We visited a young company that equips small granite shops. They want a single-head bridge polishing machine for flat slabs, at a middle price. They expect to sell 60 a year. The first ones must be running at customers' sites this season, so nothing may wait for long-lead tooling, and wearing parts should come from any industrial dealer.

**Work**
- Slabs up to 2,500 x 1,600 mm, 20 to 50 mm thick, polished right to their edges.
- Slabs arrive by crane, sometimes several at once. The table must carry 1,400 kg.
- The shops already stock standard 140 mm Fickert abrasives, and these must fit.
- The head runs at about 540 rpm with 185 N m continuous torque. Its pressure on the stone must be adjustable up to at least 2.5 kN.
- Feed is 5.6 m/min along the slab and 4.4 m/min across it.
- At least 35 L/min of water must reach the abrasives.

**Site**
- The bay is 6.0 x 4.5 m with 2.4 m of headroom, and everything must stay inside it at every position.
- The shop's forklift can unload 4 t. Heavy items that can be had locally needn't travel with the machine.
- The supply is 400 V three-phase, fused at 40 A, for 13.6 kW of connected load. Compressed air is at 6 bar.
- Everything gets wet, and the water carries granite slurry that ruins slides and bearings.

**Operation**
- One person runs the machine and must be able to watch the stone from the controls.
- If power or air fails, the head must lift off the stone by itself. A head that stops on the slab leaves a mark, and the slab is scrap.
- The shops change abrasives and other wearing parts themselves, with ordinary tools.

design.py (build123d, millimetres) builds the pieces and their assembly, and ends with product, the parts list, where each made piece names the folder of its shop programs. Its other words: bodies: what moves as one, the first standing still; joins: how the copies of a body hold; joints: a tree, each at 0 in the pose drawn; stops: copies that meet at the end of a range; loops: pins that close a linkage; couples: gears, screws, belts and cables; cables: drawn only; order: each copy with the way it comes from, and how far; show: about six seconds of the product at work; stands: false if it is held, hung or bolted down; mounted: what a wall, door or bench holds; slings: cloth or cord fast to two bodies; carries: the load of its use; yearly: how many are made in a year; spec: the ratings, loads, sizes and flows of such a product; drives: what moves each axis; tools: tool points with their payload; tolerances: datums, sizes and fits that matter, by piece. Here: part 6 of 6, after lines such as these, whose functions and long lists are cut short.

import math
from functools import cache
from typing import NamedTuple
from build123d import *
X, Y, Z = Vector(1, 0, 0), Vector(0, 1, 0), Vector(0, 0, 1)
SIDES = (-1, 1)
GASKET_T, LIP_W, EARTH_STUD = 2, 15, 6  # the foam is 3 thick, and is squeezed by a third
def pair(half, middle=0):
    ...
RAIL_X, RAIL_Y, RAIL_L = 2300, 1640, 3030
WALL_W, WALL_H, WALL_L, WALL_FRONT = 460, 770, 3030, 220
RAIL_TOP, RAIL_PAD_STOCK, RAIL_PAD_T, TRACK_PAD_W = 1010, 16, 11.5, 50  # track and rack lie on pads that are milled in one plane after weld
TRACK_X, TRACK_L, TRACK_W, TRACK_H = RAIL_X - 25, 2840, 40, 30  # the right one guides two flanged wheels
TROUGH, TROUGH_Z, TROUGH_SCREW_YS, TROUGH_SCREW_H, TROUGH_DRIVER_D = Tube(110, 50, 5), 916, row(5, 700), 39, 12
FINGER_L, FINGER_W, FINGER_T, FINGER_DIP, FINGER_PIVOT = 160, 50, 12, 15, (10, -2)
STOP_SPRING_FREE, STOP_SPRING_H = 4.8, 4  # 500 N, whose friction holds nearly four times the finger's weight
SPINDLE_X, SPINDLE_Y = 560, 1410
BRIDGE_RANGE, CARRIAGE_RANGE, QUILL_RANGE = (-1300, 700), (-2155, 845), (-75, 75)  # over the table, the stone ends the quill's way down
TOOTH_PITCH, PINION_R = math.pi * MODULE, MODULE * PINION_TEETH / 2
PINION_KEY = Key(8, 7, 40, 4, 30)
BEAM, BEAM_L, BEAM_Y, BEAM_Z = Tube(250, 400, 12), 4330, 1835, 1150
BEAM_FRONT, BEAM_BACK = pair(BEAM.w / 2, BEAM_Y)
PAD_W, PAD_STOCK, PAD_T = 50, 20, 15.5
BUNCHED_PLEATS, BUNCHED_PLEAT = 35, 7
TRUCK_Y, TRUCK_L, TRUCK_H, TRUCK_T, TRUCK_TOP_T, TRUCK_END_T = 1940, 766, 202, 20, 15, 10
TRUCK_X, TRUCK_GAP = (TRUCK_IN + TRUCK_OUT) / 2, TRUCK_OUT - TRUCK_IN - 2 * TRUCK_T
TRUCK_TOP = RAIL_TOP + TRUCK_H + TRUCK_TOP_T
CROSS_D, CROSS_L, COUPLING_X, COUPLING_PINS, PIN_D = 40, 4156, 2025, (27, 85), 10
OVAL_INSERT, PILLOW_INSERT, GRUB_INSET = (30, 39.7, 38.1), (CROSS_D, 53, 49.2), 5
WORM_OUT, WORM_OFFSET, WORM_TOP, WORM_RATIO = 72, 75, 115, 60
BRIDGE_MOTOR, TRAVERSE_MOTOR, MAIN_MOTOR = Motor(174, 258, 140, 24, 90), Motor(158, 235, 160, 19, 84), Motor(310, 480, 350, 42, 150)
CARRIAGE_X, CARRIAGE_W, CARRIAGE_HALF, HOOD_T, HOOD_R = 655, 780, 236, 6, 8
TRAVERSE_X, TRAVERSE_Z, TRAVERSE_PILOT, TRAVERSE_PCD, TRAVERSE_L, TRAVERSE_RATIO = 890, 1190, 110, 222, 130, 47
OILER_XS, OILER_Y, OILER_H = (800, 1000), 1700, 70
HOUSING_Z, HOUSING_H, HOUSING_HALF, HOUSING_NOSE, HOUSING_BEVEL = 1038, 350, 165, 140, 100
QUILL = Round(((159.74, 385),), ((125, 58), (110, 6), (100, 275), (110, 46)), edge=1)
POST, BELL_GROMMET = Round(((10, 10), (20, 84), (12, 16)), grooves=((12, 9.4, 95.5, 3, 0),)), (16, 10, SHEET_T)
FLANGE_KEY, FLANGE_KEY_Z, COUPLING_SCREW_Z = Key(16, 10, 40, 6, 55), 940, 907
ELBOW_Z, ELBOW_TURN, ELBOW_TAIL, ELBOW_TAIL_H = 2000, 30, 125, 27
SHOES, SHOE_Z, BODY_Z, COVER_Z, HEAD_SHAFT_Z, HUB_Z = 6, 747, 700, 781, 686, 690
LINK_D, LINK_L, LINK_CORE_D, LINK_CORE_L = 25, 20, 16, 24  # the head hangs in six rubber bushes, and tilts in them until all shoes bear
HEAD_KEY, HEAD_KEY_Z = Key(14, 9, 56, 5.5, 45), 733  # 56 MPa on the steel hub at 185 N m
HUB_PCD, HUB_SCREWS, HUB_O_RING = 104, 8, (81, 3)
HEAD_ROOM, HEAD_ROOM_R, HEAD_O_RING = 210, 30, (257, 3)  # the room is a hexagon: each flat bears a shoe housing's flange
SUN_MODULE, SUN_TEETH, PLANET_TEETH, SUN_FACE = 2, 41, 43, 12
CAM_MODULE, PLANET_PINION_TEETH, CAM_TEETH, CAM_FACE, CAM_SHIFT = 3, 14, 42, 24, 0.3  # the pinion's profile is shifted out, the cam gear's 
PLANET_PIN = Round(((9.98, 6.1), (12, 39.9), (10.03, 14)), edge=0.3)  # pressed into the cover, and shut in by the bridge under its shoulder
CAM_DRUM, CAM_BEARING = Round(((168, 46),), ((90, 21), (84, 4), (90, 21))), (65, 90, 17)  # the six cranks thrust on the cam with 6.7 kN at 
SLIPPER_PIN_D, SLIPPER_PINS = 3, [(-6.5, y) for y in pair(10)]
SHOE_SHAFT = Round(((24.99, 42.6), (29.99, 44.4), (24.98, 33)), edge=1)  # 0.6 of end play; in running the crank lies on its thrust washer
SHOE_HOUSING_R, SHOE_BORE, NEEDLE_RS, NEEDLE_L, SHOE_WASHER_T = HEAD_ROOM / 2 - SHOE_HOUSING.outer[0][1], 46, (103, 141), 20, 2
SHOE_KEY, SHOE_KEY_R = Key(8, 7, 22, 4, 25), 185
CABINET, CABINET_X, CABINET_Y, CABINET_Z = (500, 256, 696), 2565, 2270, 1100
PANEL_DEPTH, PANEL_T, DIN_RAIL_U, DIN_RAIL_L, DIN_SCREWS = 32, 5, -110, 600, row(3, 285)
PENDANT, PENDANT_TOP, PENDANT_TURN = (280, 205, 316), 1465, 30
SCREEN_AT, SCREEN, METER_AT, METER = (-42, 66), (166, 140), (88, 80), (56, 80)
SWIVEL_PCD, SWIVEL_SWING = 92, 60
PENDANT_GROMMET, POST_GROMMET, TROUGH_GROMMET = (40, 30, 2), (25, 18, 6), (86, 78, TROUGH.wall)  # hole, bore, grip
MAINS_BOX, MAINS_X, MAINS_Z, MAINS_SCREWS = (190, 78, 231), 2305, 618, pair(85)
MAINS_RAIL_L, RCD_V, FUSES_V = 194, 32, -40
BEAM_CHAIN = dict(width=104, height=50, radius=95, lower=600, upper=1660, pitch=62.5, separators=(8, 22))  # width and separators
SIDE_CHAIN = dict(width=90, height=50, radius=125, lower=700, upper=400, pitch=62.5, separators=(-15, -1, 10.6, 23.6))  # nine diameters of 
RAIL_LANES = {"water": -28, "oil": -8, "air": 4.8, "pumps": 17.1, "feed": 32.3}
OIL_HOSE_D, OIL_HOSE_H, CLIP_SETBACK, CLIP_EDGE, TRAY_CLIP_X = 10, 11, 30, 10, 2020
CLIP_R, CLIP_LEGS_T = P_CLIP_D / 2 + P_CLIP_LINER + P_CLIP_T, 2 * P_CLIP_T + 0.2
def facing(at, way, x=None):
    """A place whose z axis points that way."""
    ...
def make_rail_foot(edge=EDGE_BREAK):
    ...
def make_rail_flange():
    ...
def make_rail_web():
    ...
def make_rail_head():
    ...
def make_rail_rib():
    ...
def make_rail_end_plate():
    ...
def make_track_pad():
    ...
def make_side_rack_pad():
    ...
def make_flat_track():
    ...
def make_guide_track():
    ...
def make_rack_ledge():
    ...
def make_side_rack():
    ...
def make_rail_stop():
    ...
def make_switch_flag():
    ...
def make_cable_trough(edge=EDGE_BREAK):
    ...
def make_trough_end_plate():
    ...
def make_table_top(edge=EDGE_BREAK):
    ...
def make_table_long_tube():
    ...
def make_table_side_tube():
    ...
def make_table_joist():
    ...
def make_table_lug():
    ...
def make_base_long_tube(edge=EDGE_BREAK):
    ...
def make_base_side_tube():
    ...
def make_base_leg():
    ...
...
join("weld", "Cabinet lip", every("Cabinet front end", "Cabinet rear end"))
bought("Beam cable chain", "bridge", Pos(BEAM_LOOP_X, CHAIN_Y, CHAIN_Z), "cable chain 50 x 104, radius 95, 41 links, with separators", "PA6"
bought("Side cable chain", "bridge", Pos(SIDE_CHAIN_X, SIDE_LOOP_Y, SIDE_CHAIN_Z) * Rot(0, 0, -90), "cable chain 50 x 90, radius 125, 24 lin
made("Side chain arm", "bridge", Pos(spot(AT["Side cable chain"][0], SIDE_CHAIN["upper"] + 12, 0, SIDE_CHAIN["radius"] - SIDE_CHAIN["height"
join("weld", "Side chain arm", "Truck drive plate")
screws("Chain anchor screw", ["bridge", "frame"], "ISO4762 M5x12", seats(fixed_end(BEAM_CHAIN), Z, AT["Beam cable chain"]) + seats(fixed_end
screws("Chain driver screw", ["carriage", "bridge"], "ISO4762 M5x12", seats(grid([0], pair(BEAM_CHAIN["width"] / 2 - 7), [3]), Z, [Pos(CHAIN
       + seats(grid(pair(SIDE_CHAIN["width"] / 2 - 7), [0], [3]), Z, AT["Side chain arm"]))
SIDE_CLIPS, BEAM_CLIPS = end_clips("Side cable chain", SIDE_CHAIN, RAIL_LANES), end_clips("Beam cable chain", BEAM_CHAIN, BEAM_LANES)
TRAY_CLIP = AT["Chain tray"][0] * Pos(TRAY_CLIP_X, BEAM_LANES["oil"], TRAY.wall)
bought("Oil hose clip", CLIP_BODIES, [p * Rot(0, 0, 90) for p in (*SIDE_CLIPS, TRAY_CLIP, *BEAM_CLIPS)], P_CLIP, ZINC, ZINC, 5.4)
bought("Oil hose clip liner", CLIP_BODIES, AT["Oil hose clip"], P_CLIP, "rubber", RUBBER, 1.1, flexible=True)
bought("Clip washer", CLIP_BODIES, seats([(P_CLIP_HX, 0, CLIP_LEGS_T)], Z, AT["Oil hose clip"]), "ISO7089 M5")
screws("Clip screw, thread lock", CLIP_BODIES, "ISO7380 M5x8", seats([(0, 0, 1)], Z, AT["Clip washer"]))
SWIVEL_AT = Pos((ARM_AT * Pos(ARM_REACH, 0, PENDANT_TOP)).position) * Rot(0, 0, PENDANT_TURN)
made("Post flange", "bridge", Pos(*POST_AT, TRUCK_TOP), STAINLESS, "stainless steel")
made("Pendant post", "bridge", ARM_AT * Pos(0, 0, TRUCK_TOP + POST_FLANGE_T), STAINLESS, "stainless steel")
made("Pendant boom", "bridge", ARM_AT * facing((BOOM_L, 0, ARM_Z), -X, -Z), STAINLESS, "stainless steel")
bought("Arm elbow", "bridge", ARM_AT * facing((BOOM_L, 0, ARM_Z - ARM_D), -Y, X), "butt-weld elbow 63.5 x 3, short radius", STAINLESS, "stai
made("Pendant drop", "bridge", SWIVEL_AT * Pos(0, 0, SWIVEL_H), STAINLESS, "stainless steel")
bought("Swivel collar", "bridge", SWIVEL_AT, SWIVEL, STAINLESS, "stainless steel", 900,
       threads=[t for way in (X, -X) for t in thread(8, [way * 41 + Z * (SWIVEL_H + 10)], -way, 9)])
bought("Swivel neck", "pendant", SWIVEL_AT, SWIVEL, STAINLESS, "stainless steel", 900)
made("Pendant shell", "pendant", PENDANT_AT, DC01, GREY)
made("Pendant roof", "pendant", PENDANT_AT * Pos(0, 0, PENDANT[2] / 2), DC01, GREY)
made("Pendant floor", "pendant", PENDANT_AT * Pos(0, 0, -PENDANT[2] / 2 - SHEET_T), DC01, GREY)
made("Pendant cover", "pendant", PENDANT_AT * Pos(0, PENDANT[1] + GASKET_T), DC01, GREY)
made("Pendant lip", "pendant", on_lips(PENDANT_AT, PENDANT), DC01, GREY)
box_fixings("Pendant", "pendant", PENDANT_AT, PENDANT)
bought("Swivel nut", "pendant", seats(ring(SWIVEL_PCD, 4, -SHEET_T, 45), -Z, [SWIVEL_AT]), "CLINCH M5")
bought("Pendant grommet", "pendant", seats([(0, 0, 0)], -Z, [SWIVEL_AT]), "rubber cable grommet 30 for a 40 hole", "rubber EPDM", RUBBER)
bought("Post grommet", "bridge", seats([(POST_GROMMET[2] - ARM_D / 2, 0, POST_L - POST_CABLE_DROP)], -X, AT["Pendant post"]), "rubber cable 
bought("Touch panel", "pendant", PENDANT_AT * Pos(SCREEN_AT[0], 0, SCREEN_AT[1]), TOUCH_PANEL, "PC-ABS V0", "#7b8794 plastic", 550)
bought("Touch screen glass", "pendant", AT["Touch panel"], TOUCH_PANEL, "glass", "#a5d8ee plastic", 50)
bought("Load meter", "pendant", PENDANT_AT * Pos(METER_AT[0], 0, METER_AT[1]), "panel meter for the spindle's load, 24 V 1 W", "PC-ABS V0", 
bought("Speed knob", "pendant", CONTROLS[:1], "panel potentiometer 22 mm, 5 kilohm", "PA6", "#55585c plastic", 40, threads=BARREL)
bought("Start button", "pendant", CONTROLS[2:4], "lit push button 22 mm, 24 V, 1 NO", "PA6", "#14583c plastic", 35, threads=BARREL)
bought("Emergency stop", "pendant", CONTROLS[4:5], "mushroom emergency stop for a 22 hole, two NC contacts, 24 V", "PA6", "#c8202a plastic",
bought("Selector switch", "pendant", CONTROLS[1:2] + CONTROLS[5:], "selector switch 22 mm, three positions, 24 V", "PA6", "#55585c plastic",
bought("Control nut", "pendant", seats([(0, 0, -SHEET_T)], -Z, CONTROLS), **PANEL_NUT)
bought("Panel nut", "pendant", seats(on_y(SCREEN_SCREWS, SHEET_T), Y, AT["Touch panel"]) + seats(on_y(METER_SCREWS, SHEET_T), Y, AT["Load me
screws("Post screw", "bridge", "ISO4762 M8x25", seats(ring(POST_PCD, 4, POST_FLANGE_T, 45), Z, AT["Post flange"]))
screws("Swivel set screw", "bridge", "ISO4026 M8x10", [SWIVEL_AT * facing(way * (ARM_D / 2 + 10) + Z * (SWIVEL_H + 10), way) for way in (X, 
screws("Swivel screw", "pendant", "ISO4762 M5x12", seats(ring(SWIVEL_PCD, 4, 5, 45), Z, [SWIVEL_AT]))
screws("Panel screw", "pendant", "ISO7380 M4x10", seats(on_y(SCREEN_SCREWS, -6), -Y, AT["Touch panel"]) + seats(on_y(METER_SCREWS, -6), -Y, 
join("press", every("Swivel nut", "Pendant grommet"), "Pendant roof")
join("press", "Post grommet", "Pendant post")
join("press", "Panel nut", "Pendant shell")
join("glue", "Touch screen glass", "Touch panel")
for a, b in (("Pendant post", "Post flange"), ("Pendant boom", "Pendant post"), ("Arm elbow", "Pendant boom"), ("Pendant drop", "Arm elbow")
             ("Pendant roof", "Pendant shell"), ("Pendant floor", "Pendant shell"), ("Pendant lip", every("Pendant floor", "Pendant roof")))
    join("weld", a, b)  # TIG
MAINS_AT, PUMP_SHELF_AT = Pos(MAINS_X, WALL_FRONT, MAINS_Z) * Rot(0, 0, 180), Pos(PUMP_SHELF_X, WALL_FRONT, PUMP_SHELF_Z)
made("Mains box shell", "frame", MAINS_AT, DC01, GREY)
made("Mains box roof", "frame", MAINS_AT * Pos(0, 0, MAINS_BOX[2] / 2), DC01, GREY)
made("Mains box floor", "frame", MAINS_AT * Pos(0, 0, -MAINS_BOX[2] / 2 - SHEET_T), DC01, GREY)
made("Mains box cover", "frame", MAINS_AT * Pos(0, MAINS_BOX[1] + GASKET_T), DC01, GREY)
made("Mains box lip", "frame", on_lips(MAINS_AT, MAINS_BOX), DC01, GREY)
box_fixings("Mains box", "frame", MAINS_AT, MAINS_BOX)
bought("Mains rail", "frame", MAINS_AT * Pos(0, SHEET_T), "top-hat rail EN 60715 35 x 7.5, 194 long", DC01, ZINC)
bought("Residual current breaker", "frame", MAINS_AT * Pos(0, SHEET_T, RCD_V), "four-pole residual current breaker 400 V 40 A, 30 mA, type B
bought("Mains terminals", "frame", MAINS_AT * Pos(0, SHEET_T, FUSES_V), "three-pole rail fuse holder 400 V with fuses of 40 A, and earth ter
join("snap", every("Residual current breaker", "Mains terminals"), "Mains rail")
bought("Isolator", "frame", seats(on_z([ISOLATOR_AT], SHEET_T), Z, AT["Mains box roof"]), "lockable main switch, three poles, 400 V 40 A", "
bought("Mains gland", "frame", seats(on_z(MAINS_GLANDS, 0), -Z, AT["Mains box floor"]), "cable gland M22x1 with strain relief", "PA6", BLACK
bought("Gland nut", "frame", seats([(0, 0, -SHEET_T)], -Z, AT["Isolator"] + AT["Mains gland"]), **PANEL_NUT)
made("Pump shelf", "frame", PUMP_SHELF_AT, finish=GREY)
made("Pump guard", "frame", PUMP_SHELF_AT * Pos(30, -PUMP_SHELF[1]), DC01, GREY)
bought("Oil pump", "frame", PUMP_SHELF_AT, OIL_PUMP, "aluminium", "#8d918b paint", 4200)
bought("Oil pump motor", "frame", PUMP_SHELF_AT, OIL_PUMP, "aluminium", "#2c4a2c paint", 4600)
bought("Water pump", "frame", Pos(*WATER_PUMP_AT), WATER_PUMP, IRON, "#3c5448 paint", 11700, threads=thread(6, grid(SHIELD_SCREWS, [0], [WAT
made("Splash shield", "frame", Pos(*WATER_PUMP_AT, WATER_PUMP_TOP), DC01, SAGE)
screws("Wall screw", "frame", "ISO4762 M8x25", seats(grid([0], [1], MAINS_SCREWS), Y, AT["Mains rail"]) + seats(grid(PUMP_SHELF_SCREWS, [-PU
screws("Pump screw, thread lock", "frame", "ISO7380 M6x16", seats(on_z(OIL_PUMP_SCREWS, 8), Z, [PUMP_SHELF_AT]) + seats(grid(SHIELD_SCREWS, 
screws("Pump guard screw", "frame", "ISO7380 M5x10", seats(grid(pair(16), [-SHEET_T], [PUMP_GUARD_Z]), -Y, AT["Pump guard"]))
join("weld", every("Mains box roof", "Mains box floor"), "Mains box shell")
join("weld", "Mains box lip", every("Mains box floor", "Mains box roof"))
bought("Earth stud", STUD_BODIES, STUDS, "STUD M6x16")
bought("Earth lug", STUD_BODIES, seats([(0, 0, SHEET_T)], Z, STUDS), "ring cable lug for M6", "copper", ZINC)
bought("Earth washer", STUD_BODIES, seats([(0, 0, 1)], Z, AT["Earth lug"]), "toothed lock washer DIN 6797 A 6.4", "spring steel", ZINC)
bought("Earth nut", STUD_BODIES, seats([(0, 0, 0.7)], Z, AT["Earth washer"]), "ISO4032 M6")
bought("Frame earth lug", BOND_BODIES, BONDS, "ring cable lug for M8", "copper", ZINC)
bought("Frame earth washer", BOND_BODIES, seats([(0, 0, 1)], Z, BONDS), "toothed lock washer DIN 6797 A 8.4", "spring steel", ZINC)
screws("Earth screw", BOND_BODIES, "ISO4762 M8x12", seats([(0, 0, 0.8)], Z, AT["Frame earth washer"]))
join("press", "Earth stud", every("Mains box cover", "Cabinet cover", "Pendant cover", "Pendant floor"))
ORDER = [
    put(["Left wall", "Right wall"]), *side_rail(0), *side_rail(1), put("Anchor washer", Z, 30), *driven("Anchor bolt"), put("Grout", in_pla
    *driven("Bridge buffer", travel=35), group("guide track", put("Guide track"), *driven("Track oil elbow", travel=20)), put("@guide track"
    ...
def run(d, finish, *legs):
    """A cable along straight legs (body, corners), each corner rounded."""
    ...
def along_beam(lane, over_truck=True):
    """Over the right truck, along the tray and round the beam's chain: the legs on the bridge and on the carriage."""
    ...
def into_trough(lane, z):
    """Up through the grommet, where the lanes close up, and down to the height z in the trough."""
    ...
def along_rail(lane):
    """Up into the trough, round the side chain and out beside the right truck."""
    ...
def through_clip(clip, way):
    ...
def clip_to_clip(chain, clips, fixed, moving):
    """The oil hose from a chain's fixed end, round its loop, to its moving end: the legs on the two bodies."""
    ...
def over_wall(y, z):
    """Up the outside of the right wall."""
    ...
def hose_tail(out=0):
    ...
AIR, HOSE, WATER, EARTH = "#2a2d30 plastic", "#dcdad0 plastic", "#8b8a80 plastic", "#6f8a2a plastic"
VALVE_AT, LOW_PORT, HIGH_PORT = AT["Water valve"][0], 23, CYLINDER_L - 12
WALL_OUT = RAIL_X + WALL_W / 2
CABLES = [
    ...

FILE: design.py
    run(20, WATER, ("frame", [spot(AT["Water pump"][0], -75, 95, 140), (2175, 200, 140), (WALL_OUT + 45, 190, 140), *over_wall(395, 200)]), *along_rail("water"),
        ("bridge", [(SIDE_CHAIN_X + RAIL_LANES["water"], 2125, CHAIN_Z - BEAM_CHAIN["radius"] + 10)]), *along_beam("water", over_truck=False),
        ("carriage", [(900, 1890, 1515), (880, 1740, 1505), (880, 1600, 1465), spot(VALVE_AT, 60, 0, 10)])),  # water through both chains, bore 15 for 40 L/min
    run(20, WATER, ("carriage", [spot(VALVE_AT, 22, 0, 62), spot(VALVE_AT, 22, 0, 150), (700, 1600, 1760)]),
        ("quill", [(715, 1670, ELBOW_Z), hose_tail(55), hose_tail()])),  # water to the union, bowed for the quill's stroke
    run(26, "#9a9a90 plastic", ("frame", [spot(AT["Water pump"][0], -155, 0, 92), (1990, 30, 80), (2060, -130, 14), (2040, -300, 14)])),  # suction hose
    run(6, AIR, ("frame", [spot(PUMP_SHELF_AT, 212, -62, 405), spot(PUMP_SHELF_AT, 212, -62, 450), (2440, 200, 1040), spot(AT["Track oil elbow"][0], RAIL_Y - 205, 0, 12),
                           spot(AT["Track oil elbow"][0], 18, 0, 12)])),  # oil to the guide track
    run(OIL_HOSE_D, HOSE, ("frame", [spot(PUMP_SHELF_AT, 212, -49, 45), spot(PUMP_SHELF_AT, 212, 150, 45), (WALL_OUT + 25, 370, WALL_H + 40),
                                     *into_trough("oil", TROUGH_Z + TROUGH.wall + CLIP_R)]),
        *clip_to_clip(SIDE_CHAIN, SIDE_CLIPS, "frame", "bridge"),
        ("bridge", [spot(SIDE_CLIPS[1], 65, 0, CLIP_R), spot(SIDE_CLIPS[1], 155, 0, 135), spot(TRAY_CLIP, 120, 42, CLIP_R), spot(TRAY_CLIP, 50, 0, CLIP_R), *through_clip(TRAY_CLIP, -1)]),
        *clip_to_clip(BEAM_CHAIN, BEAM_CLIPS, "bridge", "carriage"),
        ("carriage", [spot(BEAM_CLIPS[1], 180, 0, CLIP_R), spot(AT["Drip oiler"][1], 110, 0, OILER_H), spot(AT["Drip oiler"][1], 20, 0, OILER_H)])),
    run(OIL_HOSE_D, HOSE, ("carriage", [spot(p, -20 * s, 0, OILER_H) for p, s in zip(AT["Drip oiler"], SIDES)])),
    run(6, AIR, ("bridge", [spot(AT["Hand lubricator"][0], 0, 68, 15), (-TRUCK_X, 2000, 1375), (-TRUCK_X, 2060, TRUCK_TOP + 12), (-TRACK_X, 2378, TRUCK_TOP + 12),
                            (-TRACK_X, 2378, RAIL_TOP + 80)])),  # oil to the flat track
]


# ======== Joints

def hinge(name, on, place, **more):
    """Turns the body of that name about the z axis of the place."""
    return {"name": name, "type": "hinge", "on": on, "moves": name, "at": list(place.position), "axis": [round(v, 9) for v in Plane(place).z_dir], **more}


def slide(name, on, at, way, span):
    return {"name": name, "type": "slide", "on": on, "moves": name, "at": list(at), "axis": list(way), "range": list(span)}


JOINTS = [
    slide("bridge", "frame", (TRACK_X, TRUCK_Y, RAIL_TOP + TRACK_H), Y, BRIDGE_RANGE),
    slide("carriage", "bridge", (CARRIAGE_X, BEAM_FRONT - PAD_T, BEAM_Z), X, CARRIAGE_RANGE),
    slide("quill", "carriage", (SPINDLE_X, SPINDLE_Y, HOUSING_Z + HOUSING_H / 2), Z, QUILL_RANGE),
    hinge("spindle", "quill", AT["Nose bearing inner ring"][1]),
    hinge("pulley", "carriage", AT["Pulley bearing inner ring"][1]),
    hinge("main rotor", "carriage", AT["Motor plate"][0]),
    hinge("cross shaft", "bridge", AT["Bridge worm wheel"][0]),
    hinge("bridge rotor", "bridge", BRIDGE_MOTOR_AT),
    hinge("traverse pinion", "carriage", TRAVERSE_AT),
    hinge("traverse rotor", "carriage", TRAVERSE_MOTOR_AT),
    *[hinge(name, "bridge", facing(p.position, X)) for name, p in zip(WHEELS, on_axles(TRACK_X))],
    hinge("planet", "spindle", PLANET_AT),
    hinge("cam", "spindle", on_spindle(SHOE_Z)[0]),
    *[hinge(name, "spindle", p) for name, p in zip(SHOE_BODIES, on_shoes((sum(NEEDLE_RS) + NEEDLE_L) / 2))],
    *[hinge(name, "cam", SWASH_AT) for name in SLIPPER_BODIES],  # each slipper runs round the swash groove, and carries a crank's ball
    hinge("pendant", "bridge", SWIVEL_AT, range=[-SWIVEL_SWING, SWIVEL_SWING], holds_by=["Swivel collar-1", "Swivel neck-1"]),
    *[hinge(name, "frame", AT["Stop spring"][k], holds_by=[f"Stop spring-{k + 1}", f"Slab stop-{k + 1}"]) for k, name in enumerate(STOPS)],
]
DEGREES_PER_MM = math.degrees(1 / PINION_R)
COUPLES = [
    {"follows": "cross shaft", "drive": "bridge", "ratio": -DEGREES_PER_MM, "between": ["Pinion-2", "Side rack-2"]},
    {"follows": "bridge rotor", "drive": "cross shaft", "ratio": WORM_RATIO, "between": ["Bridge motor rotor-1", "Bridge worm wheel-1"], "unit": True},
    {"follows": "traverse pinion", "drive": "carriage", "ratio": DEGREES_PER_MM, "between": ["Pinion-3", "Beam rack-1"]},
    {"follows": "traverse rotor", "drive": "traverse pinion", "ratio": -TRAVERSE_RATIO, "between": ["Traverse motor rotor-1", "Traverse output shaft-1"], "unit": True},
    *[{"follows": name, "drive": "bridge", "between": [wheel, "Flat track-1" if "left" in name else "Guide track-1"], "friction": True} for name, wheel in zip(WHEELS, ALL_WHEELS)],
    {"follows": "pulley", "drive": "spindle", "ratio": 1, "between": ["Spline sleeve-1", "Spindle-1"]},
    {"follows": "main rotor", "drive": "pulley", "between": ["Motor pulley-1", "Spindle pulley-1"], "belt": "V belt-1"},
    {"follows": "planet", "drive": "spindle", "ratio": SUN_TEETH / PLANET_TEETH, "between": ["Planet wheel-1", "Sun sleeve-1"]},
    {"follows": "cam", "drive": "planet", "ratio": -PLANET_PINION_TEETH / CAM_TEETH, "between": ["Cam gear-1", "Planet pinion-1"]},
]

if __name__ == "__main__":
    assembly = Compound(children=[
        *placed("Left wall", make_wall()),  # Left wall
        *placed("Right wall", make_wall(FRONT_SOCKETS)),  # Right wall
        *placed("Grout", make_grout()),  # Grout
        *placed("Rail foot", make_rail_foot()),  # Rail foot
        *placed("Rail flange", make_rail_flange()),  # Rail flange
        *placed("Rail web", make_rail_web()),  # Rail web
        *placed("Rail head", make_rail_head()),  # Rail head
        *placed("Rail rib", make_rail_rib()),  # Rail rib
        *placed("Rail end plate", make_rail_end_plate()),  # Rail end plate
        *placed("Rail stop", make_rail_stop()),  # Rail stop
        *placed("Switch flag", make_switch_flag()),  # Switch flag
        *placed("Track pad", make_track_pad()),  # Track pad
        *placed("Side rack pad", make_side_rack_pad()),  # Side rack pad
        *placed("Rack ledge", make_rack_ledge()),  # Rack ledge
        *placed("Rack shim", make_rack_shim()),  # Rack shim
        *placed("Side rack", make_side_rack()),  # Side rack
        *placed("Flat track", make_flat_track()),  # Flat track
        *placed("Guide track", make_guide_track()),  # Guide track
        *placed("Track oil elbow", make_oil_elbow()),  # Track oil elbow
        *placed("Cable trough", make_cable_trough()),  # Cable trough
        *placed("Trough end plate", make_trough_end_plate()),  # Trough end plate
        *placed("Bridge buffer", make_buffer()),  # Bridge buffer
        *placed("Trough grommet", make_grommet(*TROUGH_GROMMET)),  # Trough grommet
        *fasteners("Levelling screw"),  # Levelling screw
        *placed("Anchor washer", make_ring(21, 44, 8)),  # Anchor washer
        *fasteners("Anchor bolt"),  # Anchor bolt
        *fasteners("Track screw"),  # Track screw
        *fasteners("Side rack screw"),  # Side rack screw
        *fasteners("Trough screw"),  # Trough screw
        *placed("Table top", make_table_top()),  # Table top
        *placed("Table long tube", make_table_long_tube()),  # Table long tube
        *placed("Table side tube", make_table_side_tube()),  # Table side tube
        *placed("Table joist", make_table_joist()),  # Table joist
        *placed("Table lug", make_table_lug()),  # Table lug
        *placed("Base long tube", make_base_long_tube()),  # Base long tube
        *placed("Base side tube", make_base_side_tube()),  # Base side tube
        *placed("Base leg", make_base_leg()),  # Base leg
        *placed("Leg cap", make_leg_cap()),  # Leg cap
        *placed("Levelling foot", make_levelling_foot()),  # Levelling foot
        *placed("Foot nut", make_nut(20, 30, 10)),  # Foot nut
        *placed("Shelf bearer", make_shelf_bearer()),  # Shelf bearer
        *placed("Tool shelf", make_tool_shelf()),  # Tool shelf
        *placed("Slab stop plate", make_slab_stop_plate()),  # Slab stop plate
        *placed("Slab stop", make_slab_stop()),  # Slab stop
        *placed("Stop spring", make_disc_springs()),  # Stop spring
        *placed("Stop bolt, thread lock", make_shoulder_screw(FINGER_T + STOP_SPRING_H)),  # Stop bolt, thread lock
        *fasteners("Stop plate screw"),  # Stop plate screw
        *fasteners("Lug screw"),  # Lug screw
        *placed("Granite slab", make_slab()),  # Granite slab
        *placed("Coarse abrasive stack", make_abrasive_stack(116, 3)),  # Coarse abrasive stack
        *placed("Medium abrasive stack", make_abrasive_stack(96, 4)),  # Medium abrasive stack
        *placed("Fine abrasive stack", make_abrasive_stack(134, 3)),  # Fine abrasive stack
        *placed("Head prop", make_head_prop()),  # Head prop
        *placed("Truck inner plate", make_truck_inner_plate()),  # Truck inner plate
        *placed("Truck idle plate", make_truck_idle_plate()),  # Truck idle plate
        *placed("Truck drive plate", make_truck_drive_plate()),  # Truck drive plate
        *placed("Left truck top", make_left_truck_top()),  # Left truck top
        *placed("Right truck top", make_right_truck_top()),  # Right truck top
        *placed("Truck end plate", make_truck_end_plate()),  # Truck end plate
        *placed("Truck nose", make_truck_nose()),  # Truck nose
        *placed("Flat wiper", make_flat_wiper()),  # Flat wiper
        *placed("Truck striker", make_truck_striker()),  # Truck striker
        *placed("Lift hook", make_lift_hook()),  # Lift hook
        *placed("Flat wheel", make_flat_wheel()),  # Flat wheel
        *placed("Guide wheel", make_guide_wheel()),  # Guide wheel
        *placed("Wheel axle", make_wheel_axle()),  # Wheel axle
        *placed("Axle spacer", make_axle_spacer()),  # Axle spacer
        *placed("Wheel bearing inner ring", make_inner_ring(25, 52, 15)),  # Wheel bearing inner ring
        *placed("Wheel bearing outer ring", make_outer_ring(25, 52, 15)),  # Wheel bearing outer ring
        *placed("Wheel circlip", make_circlip(46, 55, 2)),  # Wheel circlip
        *placed("Axle washer", make_ring(17, 40, 6)),  # Axle washer
        *placed("Axle nut, thread lock", make_nut(16, 24, 14.8)),  # Axle nut, thread lock
        *placed("Oil tank", make_oil_tank()),  # Oil tank
        *placed("Oil tank end", make_oil_tank_end()),  # Oil tank end
        *placed("Hand lubricator", make_hand_lubricator()),  # Hand lubricator
        *placed("Bridge limit switch", make_limit_switch()),  # Bridge limit switch
        *fasteners("Nose screw, thread lock"),  # Nose screw, thread lock
        *fasteners("Wiper screw"),  # Wiper screw
        *fasteners("Hook screw, thread lock"),  # Hook screw, thread lock
        *fasteners("Lubricator screw"),  # Lubricator screw
        *placed("Beam", make_beam()),  # Beam
        *placed("Beam end plate", make_beam_end_plate()),  # Beam end plate
        *placed("Guide pad", make_guide_pad()),  # Guide pad
        *placed("Rack pad", make_rack_pad()),  # Rack pad
        *placed("Beam stop", make_beam_stop()),  # Beam stop
        *placed("Switch pad", make_switch_pad()),  # Switch pad
        *placed("Pillow pad", make_pillow_pad()),  # Pillow pad
        *placed("Chain tray", make_chain_tray()),  # Chain tray
        *placed("Bellows plate", make_bellows_plate()),  # Bellows plate
        *placed("Beam rack", make_beam_rack()),  # Beam rack
        *placed("Profile rail", make_profile_rail()),  # Profile rail
        *placed("Guide block", make_guide_block()),  # Guide block
        *placed("Carriage buffer", make_buffer()),  # Carriage buffer
        *placed("Carriage limit switch", make_limit_switch()),  # Carriage limit switch
        *placed("Beam dowel", make_pin(PIN_D, 40)),  # Beam dowel
        *fasteners("Beam bolt"),  # Beam bolt
        *fasteners("Profile rail screw"),  # Profile rail screw
        *fasteners("Beam rack screw"),  # Beam rack screw
        *fasteners("Switch screw"),  # Switch screw
        *placed("Cross shaft", make_cross_shaft()),  # Cross shaft
        *placed("Shaft coupling", make_shaft_coupling()),  # Shaft coupling
        *placed("Idle stub shaft", make_idle_stub_shaft()),  # Idle stub shaft
        *placed("Drive stub shaft", make_drive_stub_shaft()),  # Drive stub shaft
        *placed("Pinion", make_pinion()),  # Pinion
        *placed("Cross shaft key", make_key(PINION_KEY)),  # Cross shaft key
        *fasteners("Pinion set screw, thread lock"),  # Pinion set screw, thread lock
        *placed("Coupling pin", make_pin(PIN_D, 60, 6)),  # Coupling pin
        *placed("Flange bearing housing", make_oval_bearing_housing()),  # Flange bearing housing
        *placed("Flange bearing insert", make_bearing_insert(*OVAL_INSERT)),  # Flange bearing insert
        *placed("Pillow block housing", make_pillow_housing()),  # Pillow block housing
        *placed("Pillow block insert", make_bearing_insert(*PILLOW_INSERT)),  # Pillow block insert
        *fasteners("Insert grub screw"),  # Insert grub screw
        *fasteners("Flange bearing bolt"),  # Flange bearing bolt
        *fasteners("Pillow block bolt"),  # Pillow block bolt
        *placed("Bridge reducer", make_worm_case()),  # Bridge reducer
        *placed("Bridge worm wheel", make_worm_wheel()),  # Bridge worm wheel
        *placed("Bridge motor stator", make_motor_stator(BRIDGE_MOTOR)),  # Bridge motor stator
        *placed("Bridge motor cowl", make_motor_cowl(BRIDGE_MOTOR)),  # Bridge motor cowl
        *placed("Bridge encoder", make_encoder(BRIDGE_MOTOR)),  # Bridge encoder
        *placed("Bridge motor rotor", make_worm_rotor()),  # Bridge motor rotor
        *fasteners("Reducer screw"),  # Reducer screw
        *placed("Saddle", make_saddle()),  # Saddle
        *placed("Saddle striker", make_saddle_striker()),  # Saddle striker
        *placed("Carriage hood", make_carriage_hood()),  # Carriage hood
        *placed("Spindle housing", make_spindle_housing()),  # Spindle housing
        *placed("Quill bush", make_quill_bush()),  # Quill bush
        *placed("Grease nipple", make_grease_nipple()),  # Grease nipple
        *placed("Quill wiper", make_lip_seal(QUILL.outer[0][0], 172, 7)),  # Quill wiper
        *placed("Quill key", make_quill_key()),  # Quill key
        *placed("Housing dowel", make_pin(PIN_D, 50)),  # Housing dowel
        *placed("Drip oiler", make_drip_oiler()),  # Drip oiler
        *placed("Traverse reducer", make_cycloidal_case()),  # Traverse reducer
        *placed("Traverse output shaft", make_cycloidal_output()),  # Traverse output shaft
        *placed("Traverse motor stator", make_motor_stator(TRAVERSE_MOTOR)),  # Traverse motor stator
        *placed("Traverse motor cowl", make_motor_cowl(TRAVERSE_MOTOR)),  # Traverse motor cowl
        *placed("Traverse encoder", make_encoder(TRAVERSE_MOTOR)),  # Traverse encoder
        *placed("Traverse motor rotor", make_cycloidal_rotor()),  # Traverse motor rotor
        *fasteners("Block screw"),  # Block screw
        *fasteners("Striker screw"),  # Striker screw
        *fasteners("Housing bolt"),  # Housing bolt
        *fasteners("Hood screw"),  # Hood screw
        *fasteners("Traverse screw"),  # Traverse screw
        *placed("Left bellows", make_bellows(LEFT_BELLOWS_L)),  # Left bellows
        *placed("Right bellows", make_bellows(RIGHT_BELLOWS_L, BUNCHED_PLEATS)),  # Right bellows
        *fasteners("Bellows end screw, thread lock"),  # Bellows end screw, thread lock
        *fasteners("Bellows hood screw, thread lock"),  # Bellows hood screw, thread lock
        *placed("Case floor", make_case_floor()),  # Case floor
        *placed("Case wall", make_case_wall()),  # Case wall
        *placed("Case deck", make_case_deck()),  # Case deck
        *placed("Belt guard", make_belt_guard()),  # Belt guard
        *placed("Jack bar", make_jack_bar()),  # Jack bar
        *placed("Motor plate", make_motor_plate()),  # Motor plate
        *placed("Pulley carrier", make_pulley_carrier()),  # Pulley carrier
        *placed("Gaiter flange", make_gaiter_flange()),  # Gaiter flange
        *placed("Spline gaiter", make_gaiter()),  # Spline gaiter
        *placed("Gaiter clip", make_hose_clip()),  # Gaiter clip
        *placed("Depth collar", make_clamp_collar()),  # Depth collar
        *fasteners("Depth collar screw"),  # Depth collar screw
        *placed("Spline sleeve", make_spline_sleeve()),  # Spline sleeve
        *placed("Spindle pulley", make_spindle_pulley()),  # Spindle pulley
        *placed("Motor pulley", make_motor_pulley()),  # Motor pulley
        *placed("Chain arm", make_chain_arm()),  # Chain arm
        *placed("Pulley bearing inner ring", make_inner_ring(70, 110, 20)),  # Pulley bearing inner ring
        *placed("Pulley bearing outer ring", make_outer_ring(70, 110, 20)),  # Pulley bearing outer ring
        *placed("Carrier circlip", make_circlip(104, 113, 2.5)),  # Carrier circlip
        *placed("Sleeve nut", make_shaft_nut(70, 92, 12)),  # Sleeve nut
        *placed("V belt", make_vee_belt()),  # V belt
        *placed("Main motor stator", make_main_motor()),  # Main motor stator
        *placed("Main motor cowl", make_motor_cowl(MAIN_MOTOR)),  # Main motor cowl
        *placed("Main motor rotor", make_main_rotor()),  # Main motor rotor
        *placed("Case dowel", make_pin(PIN_D, 30)),  # Case dowel
        *placed("Deck dowel", make_pin(PIN_D, 40)),  # Deck dowel
        *fasteners("Case screw"),  # Case screw
        *fasteners("Deck screw"),  # Deck screw
        *fasteners("Carrier screw"),  # Carrier screw
        *fasteners("Pulley screw, thread lock"),  # Pulley screw, thread lock
        *placed("Pulley washer", make_ring(17.5, 56, 5)),  # Pulley washer
        *fasteners("Pulley end bolt, thread lock"),  # Pulley end bolt, thread lock
        *fasteners("Motor bolt"),  # Motor bolt
        *placed("Motor plate washer", make_ring(13, 30, 6)),  # Motor plate washer
        *fasteners("Motor plate screw"),  # Motor plate screw
        *fasteners("Jack screw"),  # Jack screw
        *fasteners("Guard screw, thread lock"),  # Guard screw, thread lock
        *fasteners("Chain arm screw"),  # Chain arm screw
        *placed("Jack lock nut", make_nut(8, 13, 6.8)),  # Jack lock nut
        *placed("Quill", make_quill()),  # Quill
        *placed("Nose cap", make_nose_cap()),  # Nose cap
        *placed("Torque post", make_torque_post()),  # Torque post
        *placed("Spindle", make_spindle()),  # Spindle
        *placed("Drive flange", make_drive_flange()),  # Drive flange
        *placed("Thrust column", make_thrust_column()),  # Thrust column
        *placed("Yoke", make_yoke()),  # Yoke
        *placed("Nose bearing inner ring", make_inner_ring(70, 125, 24)),  # Nose bearing inner ring
        *placed("Nose bearing outer ring", make_outer_ring(70, 125, 24)),  # Nose bearing outer ring
        *placed("Tail bearing inner ring", make_inner_ring(60, 110, 22)),  # Tail bearing inner ring
        *placed("Tail bearing outer ring", make_outer_ring(60, 110, 22)),  # Tail bearing outer ring
        *placed("Thrust bearing inner ring", make_inner_ring(40, 80, 18)),  # Thrust bearing inner ring
        *placed("Thrust bearing outer ring", make_outer_ring(40, 80, 18)),  # Thrust bearing outer ring
        *placed("Tail circlip", make_circlip(57, 68, 2)),  # Tail circlip
        *placed("Column circlip", make_circlip(71, 83.5, 2.5)),  # Column circlip
        *placed("Thrust nut", make_shaft_nut(40, 58, 11)),  # Thrust nut
        *placed("Flange nut", make_shaft_nut(50, 70, 11)),  # Flange nut
        *placed("Flange key", make_key(FLANGE_KEY)),  # Flange key
        *placed("Nose seal", make_lip_seal(90, 110, 12)),  # Nose seal
        *placed("Column seal", make_lip_seal(35, 80, 12)),  # Column seal
        *placed("Cylinder barrel", make_cylinder_barrel()),  # Cylinder barrel
        *placed("Cylinder rod", make_cylinder_rod()),  # Cylinder rod
        *placed("Rod nut, thread lock", make_nut(20, 30, 18)),  # Rod nut, thread lock
        *placed("Union rotor", make_union_rotor()),  # Union rotor
        *placed("Union body", make_union_body()),  # Union body
        *placed("Water elbow", make_water_elbow()),  # Water elbow
        *placed("Water valve", make_water_valve()),  # Water valve
        *fasteners("Nose cap screw"),  # Nose cap screw
        *fasteners("Cylinder screw"),  # Cylinder screw
        *fasteners("Column screw"),  # Column screw
        *fasteners("Union stop screw, thread lock"),  # Union stop screw, thread lock
        *fasteners("Water valve screw, stainless A2"),  # Water valve screw, stainless A2
        *placed("Head shaft", make_head_shaft()),  # Head shaft
        *placed("Head hub", make_head_hub()),  # Head hub
        *placed("Head body", make_head_body()),  # Head body
        *placed("Head cover", make_head_cover()),  # Head cover
        *placed("Head bell", make_head_bell()),  # Head bell
        *placed("Head cap", make_head_cap()),  # Head cap
        *placed("Sun sleeve", make_sun_sleeve()),  # Sun sleeve
        *placed("Planet pinion", make_planet_pinion()),  # Planet pinion
        *placed("Planet wheel", make_planet_wheel()),  # Planet wheel
        *placed("Planet bridge", make_planet_bridge()),  # Planet bridge
        *placed("Planet post", make_planet_post()),  # Planet post
        *placed("Cam gear", make_cam_gear()),  # Cam gear
        *placed("Cam drum", make_cam_drum()),  # Cam drum
        *placed("Cam slipper", make_cam_slipper()),  # Cam slipper
        *placed("Balance weight", make_balance_weight()),  # Balance weight
        *placed("Short head spacer", make_short_head_spacer()),  # Short head spacer
        *placed("Long head spacer", make_long_head_spacer()),  # Long head spacer
        *placed("Shoe housing", make_shoe_housing()),  # Shoe housing
        *placed("Shoe shaft", make_shoe_shaft()),  # Shoe shaft
        *placed("Shoe crank", make_shoe_crank()),  # Shoe crank
        *placed("Shoe arm", make_shoe_arm()),  # Shoe arm
        *placed("Abrasive", make_abrasive()),  # Abrasive
        *placed("Cam follower", make_ball_stud()),  # Cam follower
        *placed("Crank pin", make_crank_pin()),  # Crank pin
        *placed("Slipper pin", make_ring(1.8, SLIPPER_PIN_D, 16)),  # Slipper pin
        *placed("Shoe key", make_key(SHOE_KEY)),  # Shoe key
        *placed("Shoe washer", make_ring(8.4, 30, 3)),  # Shoe washer
        *placed("Inner shoe bearing", make_needle_bearing(25, 32)),  # Inner shoe bearing
        *placed("Outer shoe bearing", make_needle_bearing(30, 37)),  # Outer shoe bearing
        *placed("Shoe thrust washer", make_ring(25.2, 36, SHOE_WASHER_T)),  # Shoe thrust washer
        *placed("Shoe seal", make_lip_seal(SHOE_SHAFT.outer[1][0], 40, 7)),  # Shoe seal
        *placed("Planet bush", make_pin(16, 16, PLANET_PIN.outer[1][0] + 0.04)),  # Planet bush
        *placed("Planet pin", make_planet_pin()),  # Planet pin
        *placed("Sun bearing inner ring", make_inner_ring(45, 75, 16)),  # Sun bearing inner ring
        *placed("Sun bearing outer ring", make_outer_ring(45, 75, 16)),  # Sun bearing outer ring
        *placed("Cam bearing inner ring", make_taper_inner_ring(*CAM_BEARING)),  # Cam bearing inner ring
        *placed("Cam bearing outer ring", make_taper_outer_ring(*CAM_BEARING)),  # Cam bearing outer ring
        *placed("Head circlip", make_circlip(67, 78, 2.5)),  # Head circlip
        *placed("Head seal", make_lip_seal(90, 110, 12)),  # Head seal
        *placed("Head key", make_key(HEAD_KEY)),  # Head key
        *placed("Head nut", make_shaft_nut(45, 65, 10)),  # Head nut
        *placed("Coupling bush", make_ring(LINK_CORE_D, LINK_D, LINK_L)),  # Coupling bush
        *placed("Coupling bush core", make_ring(10.2, LINK_CORE_D, LINK_CORE_L)),  # Coupling bush core
        *placed("Bell grommet", make_grommet(*BELL_GROMMET)),  # Bell grommet
        *placed("Water gasket", make_ring(22, 38, 8)),  # Water gasket
        *placed("Head O-ring", make_o_ring(*HEAD_O_RING)),  # Head O-ring
        *placed("Hub O-ring", make_o_ring(*HUB_O_RING)),  # Hub O-ring
        *placed("Keyway gasket", make_ring(45, 58, 2)),  # Keyway gasket
        *placed("Oil plug ring", make_ring(12.2, 17, 1.5)),  # Oil plug ring
        *placed("Oil plug", make_screw_plug()),  # Oil plug
        *fasteners("Hub screw, thread lock"),  # Hub screw, thread lock
        *fasteners("Balance screw, thread lock"),  # Balance screw, thread lock
        *fasteners("Planet screw, thread lock"),  # Planet screw, thread lock
        *fasteners("Shoe screw, thread lock"),  # Shoe screw, thread lock
        *fasteners("Sun screw, thread lock"),  # Sun screw, thread lock
        *fasteners("Cam screw, thread lock"),  # Cam screw, thread lock
        *fasteners("Head cover screw, thread lock"),  # Head cover screw, thread lock
        *fasteners("Bell screw, thread lock"),  # Bell screw, thread lock
        *fasteners("Head coupling screw, thread lock"),  # Head coupling screw, thread lock
        *placed("Cabinet bracket", make_cabinet_bracket()),  # Cabinet bracket
        *placed("Cabinet shelf", make_cabinet_shelf()),  # Cabinet shelf
        *placed("Cabinet shell", make_cabinet_shell()),  # Cabinet shell
        *placed("Cabinet front end", make_cabinet_front_end()),  # Cabinet front end
        *placed("Cabinet rear end", make_cabinet_rear_end()),  # Cabinet rear end
        *placed("Cabinet cover", make_cabinet_cover()),  # Cabinet cover
        *placed("Cabinet lip", make_cabinet_lip()),  # Cabinet lip
        *placed("Mounting panel", make_mounting_panel()),  # Mounting panel
        *placed("Cabinet nut", make_clinch_nut()),  # Cabinet nut
        *placed("Cabinet gasket", make_cover_gasket(CABINET)),  # Cabinet gasket
        *fasteners("Cabinet cover screw"),  # Cabinet cover screw
        *placed("DIN rail", make_din_rail(DIN_RAIL_L, DIN_SCREWS, 5)),  # DIN rail
        *placed("Terminal row", make_din_module(90, 60, 50)),  # Terminal row
        *placed("PLC", make_din_module(130, 90, 80)),  # PLC
        *placed("Safety relay", make_din_module(22.5, 96, 90)),  # Safety relay
        *placed("Control supply", make_din_module(50, 100, 90)),  # Control supply
        *placed("Contactor", make_din_module(45, 85, 90)),  # Contactor
        *placed("Main breaker", make_din_module(72, 85, 75)),  # Main breaker
        *placed("Drive breaker", make_din_module(54, 85, 75)),  # Drive breaker

        *placed("Control breaker", make_din_module(36, 85, 75)),  # Control breaker
        *placed("Pump starter", make_motor_controller(60, 120)),  # Pump starter
        *placed("Travel inverter", make_motor_controller(80, 150)),  # Travel inverter
        *placed("Spindle starter", make_motor_controller(120, 175)),  # Spindle starter
        *placed("Cable entry", make_cable_entry()),  # Cable entry
        *placed("Air set", make_air_set()),  # Air set
        *placed("Air valve", make_air_valve()),  # Air valve
        *placed("Cabinet fan", make_air_filter(fan=True)),  # Cabinet fan
        *placed("Outlet filter", make_air_filter()),  # Outlet filter
        *placed("Vent nut", make_clinch_nut(4)),  # Vent nut
        *fasteners("Vent screw, nylon patch"),  # Vent screw, nylon patch
        *placed("Entry nut", make_clinch_nut(4)),  # Entry nut
        *fasteners("Shelf screw"),  # Shelf screw
        *fasteners("Cabinet screw, thread lock"),  # Cabinet screw, thread lock
        *fasteners("DIN rail screw, thread lock"),  # DIN rail screw, thread lock
        *fasteners("Inverter screw"),  # Inverter screw
        *fasteners("Entry screw, thread lock"),  # Entry screw, thread lock
        *placed("Beam cable chain", make_cable_chain(**BEAM_CHAIN)),  # Beam cable chain
        *placed("Side cable chain", make_cable_chain(**SIDE_CHAIN)),  # Side cable chain
        *placed("Side chain arm", make_side_chain_arm()),  # Side chain arm
        *fasteners("Chain anchor screw"),  # Chain anchor screw
        *fasteners("Chain driver screw"),  # Chain driver screw
        *placed("Oil hose clip", make_p_clip_band()),  # Oil hose clip
        *placed("Oil hose clip liner", make_p_clip_liner()),  # Oil hose clip liner
        *placed("Clip washer", make_ring(5.3, 10, 1)),  # Clip washer
        *fasteners("Clip screw, thread lock"),  # Clip screw, thread lock
        *placed("Post flange", make_post_flange()),  # Post flange
        *placed("Pendant post", make_pendant_post()),  # Pendant post
        *placed("Pendant boom", make_pendant_boom()),  # Pendant boom
        *placed("Arm elbow", make_arm_elbow()),  # Arm elbow
        *placed("Pendant drop", make_pendant_drop()),  # Pendant drop
        *placed("Swivel collar", make_swivel_collar()),  # Swivel collar
        *placed("Swivel neck", make_swivel_neck()),  # Swivel neck
        *placed("Pendant shell", make_pendant_shell()),  # Pendant shell
        *placed("Pendant roof", make_pendant_roof()),  # Pendant roof
        *placed("Pendant floor", make_pendant_floor()),  # Pendant floor
        *placed("Pendant cover", make_pendant_cover()),  # Pendant cover
        *placed("Pendant lip", make_pendant_lip()),  # Pendant lip
        *placed("Pendant nut", make_clinch_nut()),  # Pendant nut
        *placed("Pendant gasket", make_cover_gasket(PENDANT)),  # Pendant gasket
        *fasteners("Pendant cover screw"),  # Pendant cover screw
        *placed("Swivel nut", make_clinch_nut()),  # Swivel nut
        *placed("Pendant grommet", make_grommet(*PENDANT_GROMMET)),  # Pendant grommet
        *placed("Post grommet", make_grommet(*POST_GROMMET)),  # Post grommet
        *placed("Touch panel", make_panel_unit(SCREEN, SCREEN_SCREWS, 40)),  # Touch panel
        *placed("Touch screen glass", make_screen_glass()),  # Touch screen glass
        *placed("Load meter", make_panel_unit(METER, METER_SCREWS, 40)),  # Load meter
        *placed("Speed knob", make_control("knob")),  # Speed knob
        *placed("Start button", make_control("button")),  # Start button
        *placed("Emergency stop", make_control("stop")),  # Emergency stop
        *placed("Selector switch", make_control("selector")),  # Selector switch
        *placed("Control nut", make_nut(22, 26, 2.5)),  # Control nut
        *placed("Panel nut", make_clinch_nut(4)),  # Panel nut
        *fasteners("Post screw"),  # Post screw
        *fasteners("Swivel set screw"),  # Swivel set screw
        *fasteners("Swivel screw"),  # Swivel screw
        *fasteners("Panel screw"),  # Panel screw
        *placed("Mains box shell", make_mains_box_shell()),  # Mains box shell
        *placed("Mains box roof", make_mains_box_roof()),  # Mains box roof
        *placed("Mains box floor", make_mains_box_floor()),  # Mains box floor
        *placed("Mains box cover", make_mains_box_cover()),  # Mains box cover
        *placed("Mains box lip", make_mains_box_lip()),  # Mains box lip
        *placed("Mains box nut", make_clinch_nut()),  # Mains box nut
        *placed("Mains box gasket", make_cover_gasket(MAINS_BOX)),  # Mains box gasket
        *fasteners("Mains box cover screw"),  # Mains box cover screw
        *placed("Mains rail", make_din_rail(MAINS_RAIL_L, MAINS_SCREWS, 8)),  # Mains rail
        *placed("Residual current breaker", make_din_module(72, 85, 70)),  # Residual current breaker
        *placed("Mains terminals", make_din_module(66, 85, 70)),  # Mains terminals
        *placed("Isolator", make_control("isolator")),  # Isolator
        *placed("Mains gland", make_gland()),  # Mains gland
        *placed("Gland nut", make_nut(22, 26, 2.5)),  # Gland nut
        *placed("Pump shelf", make_pump_shelf()),  # Pump shelf
        *placed("Pump guard", make_pump_guard()),  # Pump guard
        *placed("Oil pump", make_oil_pump()),  # Oil pump
        *placed("Oil pump motor", make_oil_pump_motor()),  # Oil pump motor
        *placed("Water pump", make_water_pump()),  # Water pump
        *placed("Splash shield", make_splash_shield()),  # Splash shield
        *fasteners("Wall screw"),  # Wall screw
        *fasteners("Pump screw, thread lock"),  # Pump screw, thread lock
        *fasteners("Pump guard screw"),  # Pump guard screw
        *placed("Earth stud", make_ring(0, EARTH_STUD, 16)),  # Earth stud
        *placed("Earth lug", make_ring(6.4, 12, 1)),  # Earth lug
        *placed("Earth washer", make_ring(6.4, 11, 0.7)),  # Earth washer
        *placed("Earth nut", make_nut(EARTH_STUD, 10, 5.2)),  # Earth nut
        *placed("Frame earth lug", make_ring(8.4, 16, 1)),  # Frame earth lug
        *placed("Frame earth washer", make_ring(8.4, 15, 0.8)),  # Frame earth washer
        *fasteners("Earth screw"),  # Earth screw
    ])

product = {
    "name": "Single-head bridge polishing machine for granite slabs",
    "yearly": 60,

    "pieces": PIECES,
    "bodies": BODIES,
    "joins": JOINS,
    "joints": JOINTS,
    "couples": COUPLES,
    "loops": [{"between": [slipper, shoe], "type": "ball", "at": list(p.position), "axis": list(Plane(p).x_dir)} for slipper, shoe, p in zip(SLIPPER_BODIES, SHOE_BODIES, SLIPPER_AT)],
    "stops": [{"joint": "pendant", "at": at, "between": ["Swivel neck-1", "Swivel collar-1"]} for at in pair(SWIVEL_SWING)],
    # Bellows, gaiter and cable chains are fast to a body at each end. Bellows and gaiter fold; the chains are hinged PA6 links that roll over their loop.
    "slings": [[copy, "bridge", "carriage"] for copy in every("Left bellows", "Right bellows", "Beam cable chain")]
              + [["Side cable chain-1", "frame", "bridge"], ["Spline gaiter-1", "carriage", "quill"]],
    "drives": [
        {"joint": "bridge", "by": ["Bridge motor stator-1", "Bridge motor rotor-1"], "rated": 9000, "peak": 13500, "speed": 73, "brake": False},
        {"joint": "carriage", "by": ["Traverse motor stator-1", "Traverse motor rotor-1"], "rated": 7000, "peak": 10500, "speed": 93, "brake": False},
        {"joint": "quill", "by": ["Cylinder barrel-1", "Cylinder rod-1"], "rated": 5000, "peak": 6000, "speed": 40, "brake": False},
        {"joint": "spindle", "by": ["Main motor stator-1", "Main motor rotor-1"], "rated": 185, "peak": 370, "speed": 3250, "brake": False},
    ],
    "tools": [{"on": "Head shaft-1", "at": [SPINDLE_X, SPINDLE_Y, HEAD_SHAFT_Z], "payload_kg": 10}],  # a set of metal-bond abrasives, estimated
    "cables": CABLES,
    "order": ORDER,
    "show": [
        {"move": {"carriage": 600, "spindle": 720}, "seconds": 1.2, "steady": True},
        {"move": {"bridge": -550, "spindle": 1260}, "seconds": 0.9, "steady": True},
        {"move": {"carriage": -950, "spindle": 2520}, "seconds": 2.1, "steady": True},
        {"move": {"bridge": -1100, "spindle": 3060}, "seconds": 0.9, "steady": True},
        {"move": {"carriage": 0, "spindle": 3840}, "seconds": 1.3, "steady": True},
        {"move": {"quill": 75, "spindle": 4140}, "seconds": 0.6},
        {"move": {"bridge": 0}, "seconds": 1},
        {"move": {"quill": 0}, "seconds": 0.5},
    ],
    "tolerances": {"together": [["Saddle", "Spindle housing"], ["Beam end plate", "Truck inner plate"], ["Case floor", "Spindle housing"], ["Case deck", "Case wall"],
                                ["Shoe crank", "Shoe shaft"]]},
    "carries": [{"on": ["Table top-1"], "newtons": 14000}],
    "stands": False,
    # The walls are grouted to the floor; the table's feet and the water pump only stand on it
    "mounted": every("Left wall", "Right wall", "Levelling foot", "Water pump"),
    "spec": {"grams": 3500000 + 2 * WALL_GRAMS, "volts": 400, "watts": 13600, "use": "wet",
             "loads": [{"on": "Head shaft-1", "newtons": 4100, "way": [0, 0, 1]}, *[{"in": copy, "bar": 6} for copy in every("Cylinder barrel")]],
             "flows": [{"of": "water", "bar": 2, "in": list(hose_tail(-5)), "out": [SPINDLE_X, SPINDLE_Y, HEAD_SHAFT_Z + 5], "bore": 12}]},
}
